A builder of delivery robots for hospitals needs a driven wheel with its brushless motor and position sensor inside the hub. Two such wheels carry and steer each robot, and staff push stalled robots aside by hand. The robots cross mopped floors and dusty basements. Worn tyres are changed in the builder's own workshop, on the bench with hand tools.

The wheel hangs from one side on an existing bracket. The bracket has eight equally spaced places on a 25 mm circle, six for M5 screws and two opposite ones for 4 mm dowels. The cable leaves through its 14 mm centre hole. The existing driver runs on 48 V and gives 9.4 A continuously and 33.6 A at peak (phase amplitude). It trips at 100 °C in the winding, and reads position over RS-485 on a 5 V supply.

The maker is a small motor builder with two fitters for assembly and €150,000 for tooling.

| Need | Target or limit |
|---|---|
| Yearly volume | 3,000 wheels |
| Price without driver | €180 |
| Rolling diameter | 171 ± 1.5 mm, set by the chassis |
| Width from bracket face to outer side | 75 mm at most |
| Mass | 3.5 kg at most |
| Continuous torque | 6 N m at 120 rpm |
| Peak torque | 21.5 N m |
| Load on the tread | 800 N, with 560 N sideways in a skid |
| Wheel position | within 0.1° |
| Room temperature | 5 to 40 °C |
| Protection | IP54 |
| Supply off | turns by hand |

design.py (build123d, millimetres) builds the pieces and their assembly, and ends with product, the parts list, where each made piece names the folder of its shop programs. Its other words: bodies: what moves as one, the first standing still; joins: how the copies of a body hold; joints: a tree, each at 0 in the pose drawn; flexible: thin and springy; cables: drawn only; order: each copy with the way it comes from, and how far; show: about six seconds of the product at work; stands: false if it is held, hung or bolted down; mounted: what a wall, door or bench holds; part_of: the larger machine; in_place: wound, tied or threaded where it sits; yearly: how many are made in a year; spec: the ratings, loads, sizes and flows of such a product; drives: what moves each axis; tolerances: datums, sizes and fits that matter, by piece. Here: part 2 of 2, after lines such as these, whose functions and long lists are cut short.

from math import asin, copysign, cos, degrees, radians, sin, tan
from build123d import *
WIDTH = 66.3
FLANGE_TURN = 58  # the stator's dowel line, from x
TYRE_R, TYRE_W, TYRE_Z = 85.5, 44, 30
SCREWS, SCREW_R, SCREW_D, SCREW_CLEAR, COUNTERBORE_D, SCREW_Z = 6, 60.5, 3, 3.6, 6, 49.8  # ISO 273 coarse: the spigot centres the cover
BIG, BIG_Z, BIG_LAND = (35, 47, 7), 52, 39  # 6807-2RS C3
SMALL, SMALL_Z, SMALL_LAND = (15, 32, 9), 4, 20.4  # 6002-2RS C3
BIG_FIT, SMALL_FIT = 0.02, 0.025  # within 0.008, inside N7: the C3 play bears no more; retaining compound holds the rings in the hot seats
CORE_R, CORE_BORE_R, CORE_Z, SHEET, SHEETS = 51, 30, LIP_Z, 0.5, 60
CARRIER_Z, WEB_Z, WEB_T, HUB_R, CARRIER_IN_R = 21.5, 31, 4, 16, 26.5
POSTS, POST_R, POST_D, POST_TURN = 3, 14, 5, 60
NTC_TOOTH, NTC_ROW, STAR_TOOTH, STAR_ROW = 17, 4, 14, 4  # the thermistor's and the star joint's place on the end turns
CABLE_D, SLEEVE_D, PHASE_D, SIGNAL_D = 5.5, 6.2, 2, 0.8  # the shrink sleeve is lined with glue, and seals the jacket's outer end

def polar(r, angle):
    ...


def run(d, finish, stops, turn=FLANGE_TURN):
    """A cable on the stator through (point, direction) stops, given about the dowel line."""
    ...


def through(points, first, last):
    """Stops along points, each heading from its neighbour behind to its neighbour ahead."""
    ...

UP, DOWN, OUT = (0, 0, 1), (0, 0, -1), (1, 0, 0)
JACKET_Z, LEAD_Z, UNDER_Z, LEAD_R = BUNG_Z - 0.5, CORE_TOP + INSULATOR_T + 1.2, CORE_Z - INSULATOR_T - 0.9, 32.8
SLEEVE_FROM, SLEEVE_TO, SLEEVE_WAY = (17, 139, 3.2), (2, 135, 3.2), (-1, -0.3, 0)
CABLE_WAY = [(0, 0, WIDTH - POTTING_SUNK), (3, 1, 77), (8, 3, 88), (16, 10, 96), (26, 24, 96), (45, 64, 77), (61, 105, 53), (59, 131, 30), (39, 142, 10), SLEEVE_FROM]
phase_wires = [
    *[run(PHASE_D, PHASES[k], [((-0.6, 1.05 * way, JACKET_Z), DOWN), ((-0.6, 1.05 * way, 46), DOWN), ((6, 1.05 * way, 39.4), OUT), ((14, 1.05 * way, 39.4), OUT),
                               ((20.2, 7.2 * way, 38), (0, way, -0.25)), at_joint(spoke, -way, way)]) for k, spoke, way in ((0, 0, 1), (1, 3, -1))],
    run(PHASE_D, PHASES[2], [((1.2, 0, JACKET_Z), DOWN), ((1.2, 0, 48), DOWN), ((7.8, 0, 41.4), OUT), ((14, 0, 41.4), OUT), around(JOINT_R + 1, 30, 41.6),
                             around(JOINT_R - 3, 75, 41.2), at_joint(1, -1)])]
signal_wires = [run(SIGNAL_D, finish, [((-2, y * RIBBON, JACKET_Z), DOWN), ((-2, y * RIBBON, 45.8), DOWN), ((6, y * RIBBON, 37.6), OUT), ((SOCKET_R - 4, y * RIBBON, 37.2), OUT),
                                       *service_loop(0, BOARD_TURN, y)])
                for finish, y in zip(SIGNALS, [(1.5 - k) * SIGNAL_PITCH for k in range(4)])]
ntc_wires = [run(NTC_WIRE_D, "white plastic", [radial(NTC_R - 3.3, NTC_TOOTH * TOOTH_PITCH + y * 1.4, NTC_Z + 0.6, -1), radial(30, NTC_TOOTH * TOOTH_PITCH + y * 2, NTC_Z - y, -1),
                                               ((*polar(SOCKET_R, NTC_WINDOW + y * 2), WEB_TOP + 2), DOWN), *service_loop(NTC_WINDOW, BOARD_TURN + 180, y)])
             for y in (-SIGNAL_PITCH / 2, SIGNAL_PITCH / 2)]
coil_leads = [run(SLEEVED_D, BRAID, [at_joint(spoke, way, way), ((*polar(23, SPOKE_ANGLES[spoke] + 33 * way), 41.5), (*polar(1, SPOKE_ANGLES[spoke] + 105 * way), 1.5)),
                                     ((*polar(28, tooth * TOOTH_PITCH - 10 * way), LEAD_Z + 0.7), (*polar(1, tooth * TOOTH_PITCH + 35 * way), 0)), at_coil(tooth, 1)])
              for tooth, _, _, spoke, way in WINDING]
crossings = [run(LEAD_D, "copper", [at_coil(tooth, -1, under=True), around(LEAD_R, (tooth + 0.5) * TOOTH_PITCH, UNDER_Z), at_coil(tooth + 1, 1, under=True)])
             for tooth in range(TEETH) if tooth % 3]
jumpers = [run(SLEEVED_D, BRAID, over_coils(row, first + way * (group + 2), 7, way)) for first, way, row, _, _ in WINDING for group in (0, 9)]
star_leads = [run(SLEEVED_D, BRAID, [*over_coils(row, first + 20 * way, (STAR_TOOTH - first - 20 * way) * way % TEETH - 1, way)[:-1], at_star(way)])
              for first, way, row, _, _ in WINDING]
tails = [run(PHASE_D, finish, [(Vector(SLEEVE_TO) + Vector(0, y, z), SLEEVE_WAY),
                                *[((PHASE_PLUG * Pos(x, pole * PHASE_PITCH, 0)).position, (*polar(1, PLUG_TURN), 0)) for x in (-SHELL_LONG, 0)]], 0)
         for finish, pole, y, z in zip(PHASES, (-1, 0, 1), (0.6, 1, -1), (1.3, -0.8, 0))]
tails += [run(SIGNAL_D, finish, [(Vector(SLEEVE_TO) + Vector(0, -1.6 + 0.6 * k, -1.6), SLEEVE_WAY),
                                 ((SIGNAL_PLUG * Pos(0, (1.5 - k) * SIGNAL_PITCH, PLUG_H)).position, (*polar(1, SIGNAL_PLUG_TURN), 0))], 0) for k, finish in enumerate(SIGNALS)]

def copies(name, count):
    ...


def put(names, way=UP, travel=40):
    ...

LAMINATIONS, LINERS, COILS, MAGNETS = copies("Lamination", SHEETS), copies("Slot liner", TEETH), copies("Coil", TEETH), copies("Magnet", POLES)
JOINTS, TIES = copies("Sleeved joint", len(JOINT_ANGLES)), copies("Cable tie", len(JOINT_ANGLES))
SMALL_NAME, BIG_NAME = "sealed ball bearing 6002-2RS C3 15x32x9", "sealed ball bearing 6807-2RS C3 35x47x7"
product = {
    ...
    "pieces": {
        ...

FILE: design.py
        "Shim": {"bought": "shim washer DIN 988 15x21x1.5", "material": "spring steel", "finish": "steel", "grams": 2},
        "Snap ring": {"bought": "bore snap ring (circlip) SB47", "material": "spring steel", "finish": "blackened steel", "grams": 3.6, "flexible": True},
        "Small bearing inner ring": {"bought": SMALL_NAME, "material": "bearing steel 100Cr6", "finish": "steel"},
        "Small bearing outer ring": {"bought": SMALL_NAME, "material": "bearing steel 100Cr6", "finish": "steel"},  # balls and seals are drawn with each outer ring
        "Large bearing inner ring": {"bought": BIG_NAME, "material": "bearing steel 100Cr6", "finish": "steel", "grams": 11},
        "Large bearing outer ring": {"bought": BIG_NAME, "material": "bearing steel 100Cr6", "finish": "steel", "grams": 18},
        "Lip seal": {"bought": "radial shaft lip seal G 35x42x4 NBR", "material": "rubber NBR", "finish": "black rubber", "grams": 3},
        "O-ring": {"bought": "ORING 112x1.5", "material": "rubber NBR"},
        "Cover screw": {"bought": "ISO4762 M3x10", "material": "stainless steel 304", "finish": "stainless steel"},
        "Board screw": {"bought": "ISO4762 M2x6", "material": "stainless steel 304", "finish": "stainless steel"},
    },
    "bodies": {
        "stator": ["Shaft-1"],
        "wheel": ["Cup-1", "Flux ring-1", *MAGNETS, "Encoder target-1", "Small bearing outer ring-1", "Tyre-1", "Cover-1", "Lip seal-1",
                  "Large bearing outer ring-1", "Snap ring-1", "O-ring-1", *copies("Cover screw", SCREWS)],
    },
    "joins": [
        ["Carrier-1", "Shaft-1", "glue"],  # retaining compound, against the shoulder; the key carries the torque
        *[[upper, lower, "glue"] for lower, upper in zip(LAMINATIONS, LAMINATIONS[1:])],  # bonding varnish
        *[[sheet, "Carrier-1", "glue"] for sheet in LAMINATIONS[round((CARRIER_Z - CORE_Z) / SHEET) + 2:]],  # retaining compound
        ["Round key-1", "Carrier-1", "glue"],
        ["Thermistor-1", COILS[NTC_TOOTH], "glue"],
        ["Sleeved joint-4", COILS[STAR_TOOTH], "glue"],  # the star joint, bedded in epoxy and varnished with the winding
        *[[tie, joint, "tie"] for tie, joint in zip(TIES, JOINTS)],
        *[[tie, "Carrier-1", "tie"] for tie in TIES],
        ["Signal socket-1", "Encoder board-1", "solder"], ["Thermistor socket-1", "Encoder board-1", "solder"],
        ["Signal plug-1", "Signal socket-1", "snap"], ["Thermistor plug-1", "Thermistor socket-1", "snap"],
        ["Cable bung-1", "Shaft-1", "press"], ["Cable potting-1", "Shaft-1", "glue"],
        ["Flux ring-1", "Cup-1", "press"], ["Flux ring-1", "Cup-1", "glue"],  # into the cup at 100 C, with high-strength retaining compound (180 C)
        *[[magnet, "Flux ring-1", "glue"] for magnet in MAGNETS],  # north and south in turn, spaced by a jig
        ["Encoder target-1", "Cup-1", "glue"],
        # Both outer rings go into the warmed seat with high-strength retaining compound (180 C)
        ["Small bearing outer ring-1", "Cup-1", "press"], ["Small bearing outer ring-1", "Cup-1", "glue"],
        ["Large bearing outer ring-1", "Cover-1", "press"], ["Large bearing outer ring-1", "Cover-1", "glue"],
        ["Lip seal-1", "Cover-1", "press"],
        ["Snap ring-1", "Cover-1", "snap"],
        *[[screw, "Cup-1", "glue"] for screw in copies("Cover screw", SCREWS)],  # medium threadlocker
        *[[screw, "Carrier-1", "glue"] for screw in copies("Board screw", POSTS)],  # low-strength threadlocker
    ],
    "joints": [{"name": "wheel", "type": "hinge", "on": "stator", "moves": "wheel", "at": [0, 0, TYRE_Z], "axis": [0, 0, 1]}],
    # The speed is the rated 120 rpm; unloaded and warm, the wheel reaches 260 rpm at 24 V, and on 48 V the driver holds it to 480 rpm.
    # A phase of 9 x 16 turns links 0.031 Wb with magnets at 70 C, and has 0.24 ohm and 0.78 mH. 9.4 A then gives 6.6 N m, and 33.6 A gives 21.7 N m, as the teeth saturate.
    # On 24 V the driver gives a phase 12.7 V (92% of the most, an estimate); the peak current needs 10.7 V in the hot winding.
    # At 9.4 A the copper loses 32 W cold and 42 W at 100 C, where the thermistor trips the driver.
    "drives": [{"joint": "wheel", "by": ["Coil-1", "Magnet-1"], "rated": 6, "peak": 21.5, "speed": 720, "brake": False}],
    # The driver is a controller in a case of its own; the cable ends at the two plugs that go into it.
    # Phase rail: the driver's bridge, 24 to 48 V, 9.4 A rated and 33.6 A peak (23.8 A rms) -> MR30 plug -> yellow, green and blue
    #   1.5 mm2 wires -> sleeved joints -> nine coils a phase -> star joint.
    # 5 V rail: the driver's encoder port, 0.1 A -> GH plug -> red and black wires -> encoder board, whose regulator gives 3.3 V.
    # Encoder: RS-485 on the white and brown wires of the same plug. Thermistor: two white wires to the encoder board, which reports it.
    # There is no brake, fan or stop button; fuse and contactor belong to the robot, in the driver's supply.
    "cables": [run(CABLE_D, "black rubber", [((0, 0, JACKET_Z), UP), *through(CABLE_WAY, UP, SLEEVE_WAY)], 0),
               run(SLEEVE_D, "black rubber", [(SLEEVE_FROM, SLEEVE_WAY), (SLEEVE_TO, SLEEVE_WAY)], 0),
               *tails, *phase_wires, *signal_wires, *coil_leads, *crossings, *jumpers, *star_leads, *ntc_wires],
    "order": [
        {"group": "core", "steps": [
            {"put": LAMINATIONS[:1]}, *[put(sheet, travel=5) for sheet in LAMINATIONS[1:]],
            put("End insulator-1", DOWN, 10), put("End insulator-2", UP, 10), put(LINERS),
            *[{"put": COILS[k::9], "in_place": "wound"} for k in range(9)], put(["Thermistor-1", "Sleeved joint-4"], UP, 10)]},
        # Both leads hang through the carrier's windows, 30 past the winding, and are plugged in with the board in the hand.
        # The board is then raised with a third of a turn, which lays the slack along the carrier's wall; it comes off the same way.
        {"group": "encoder", "steps": [
            {"put": ["Encoder board-1"]}, put(["Signal socket-1", "Thermistor socket-1"], UP, 10), put(["Signal plug-1", "Thermistor plug-1"], UP, 10)]},
        {"group": "stator", "steps": [
            {"put": ["Shaft-1"]}, put("Parallel key-1", (*polar(1, FLANGE_TURN), 0), 15), put("Carrier-1", DOWN, 45), put("@core", DOWN, 50), put("Round key-1", DOWN, 35),
            put("Cable bung-1", UP, 20), put(JOINTS), {"put": TIES, "in_place": "tied"}, put("@encoder", DOWN, 25), put(copies("Board screw", POSTS), DOWN, 25),
            {"put": ["Cable potting-1"], "in_place": "poured"},  # flange up
            put("Shim-1", DOWN, 15), put("Wave washer-1", DOWN, 15)]},  # grease keeps them on the journal
        {"group": "cover", "steps": [
            {"put": ["Cover-1"]}, put("Lip seal-1", DOWN, 25), put(["Large bearing outer ring-1", "Large bearing inner ring-1"], DOWN, 25),
            put("Snap ring-1", DOWN, 15), put("O-ring-1", DOWN, 10)]},  # the O-ring is greased
        {"put": ["Cup-1"]}, put("Flux ring-1"), put(["Small bearing outer ring-1", "Small bearing inner ring-1"], UP, 50),
        put(MAGNETS), put("Encoder target-1"),
        # A pillar fixture lowers the stator against the magnets' pull: its ram is dowelled and screwed to the flange, and its nest
        # holds the cup by the turned tyre seat, which runs true with the magnets' seat. So the tyre goes on afterwards.
        put("@stator", UP, 55), put("Tyre-1", UP, 45), put("@cover", UP, 30), put(copies("Cover screw", SCREWS), UP, 20),
        # The two outer plugs are on the cable from the start, and pass through the cover's opening with it; here they are laid down last
        put(["Phase plug-1", "Phase plug shell-1"], UP, 10), put("Signal plug-2", UP, 10),
    ],
    "show": [{"move": {"wheel": 90}, "seconds": 1}, {"move": {"wheel": 45}, "seconds": 0.8}, {"move": {"wheel": 765}, "seconds": 2.4, "steady": True},
             {"move": {"wheel": 0}, "seconds": 2.4}],
    "tolerances": {  # the two bearing seats
        "Cover": {"features": [{"at": [(BIG[1] - BIG_FIT) / 2, 0, BIG_Z + BIG[2] / 2], "size": "JS6", "ra": 0.8}]},
        "Cup": {"features": [{"at": [(SMALL[1] - SMALL_FIT) / 2, 0, SMALL_Z + SMALL[2] / 2], "size": "JS6", "ra": 0.8}]},
    },
    "spec": {
        "size": [2 * TYRE_R, 2 * TYRE_R, WIDTH], "grams": 3150, "volts": 48, "watts": 119,  # supply at the rated point, with the driver; the wheel gives 75 W
        "mates": [["Shaft-1", "PCD 25"]],
        "loads": [{"joint": "wheel", "newton_metres": 21.5},
                  {"on": "Tyre-1", "newtons": 800, "way": [0, 1, 0], "at": [0, -TYRE_R, TYRE_Z]},
                  {"on": "Tyre-1", "newtons": 560, "way": [0, 0, 1], "at": [0, -TYRE_R, TYRE_Z]}],  # that load skidding sideways
    },
}
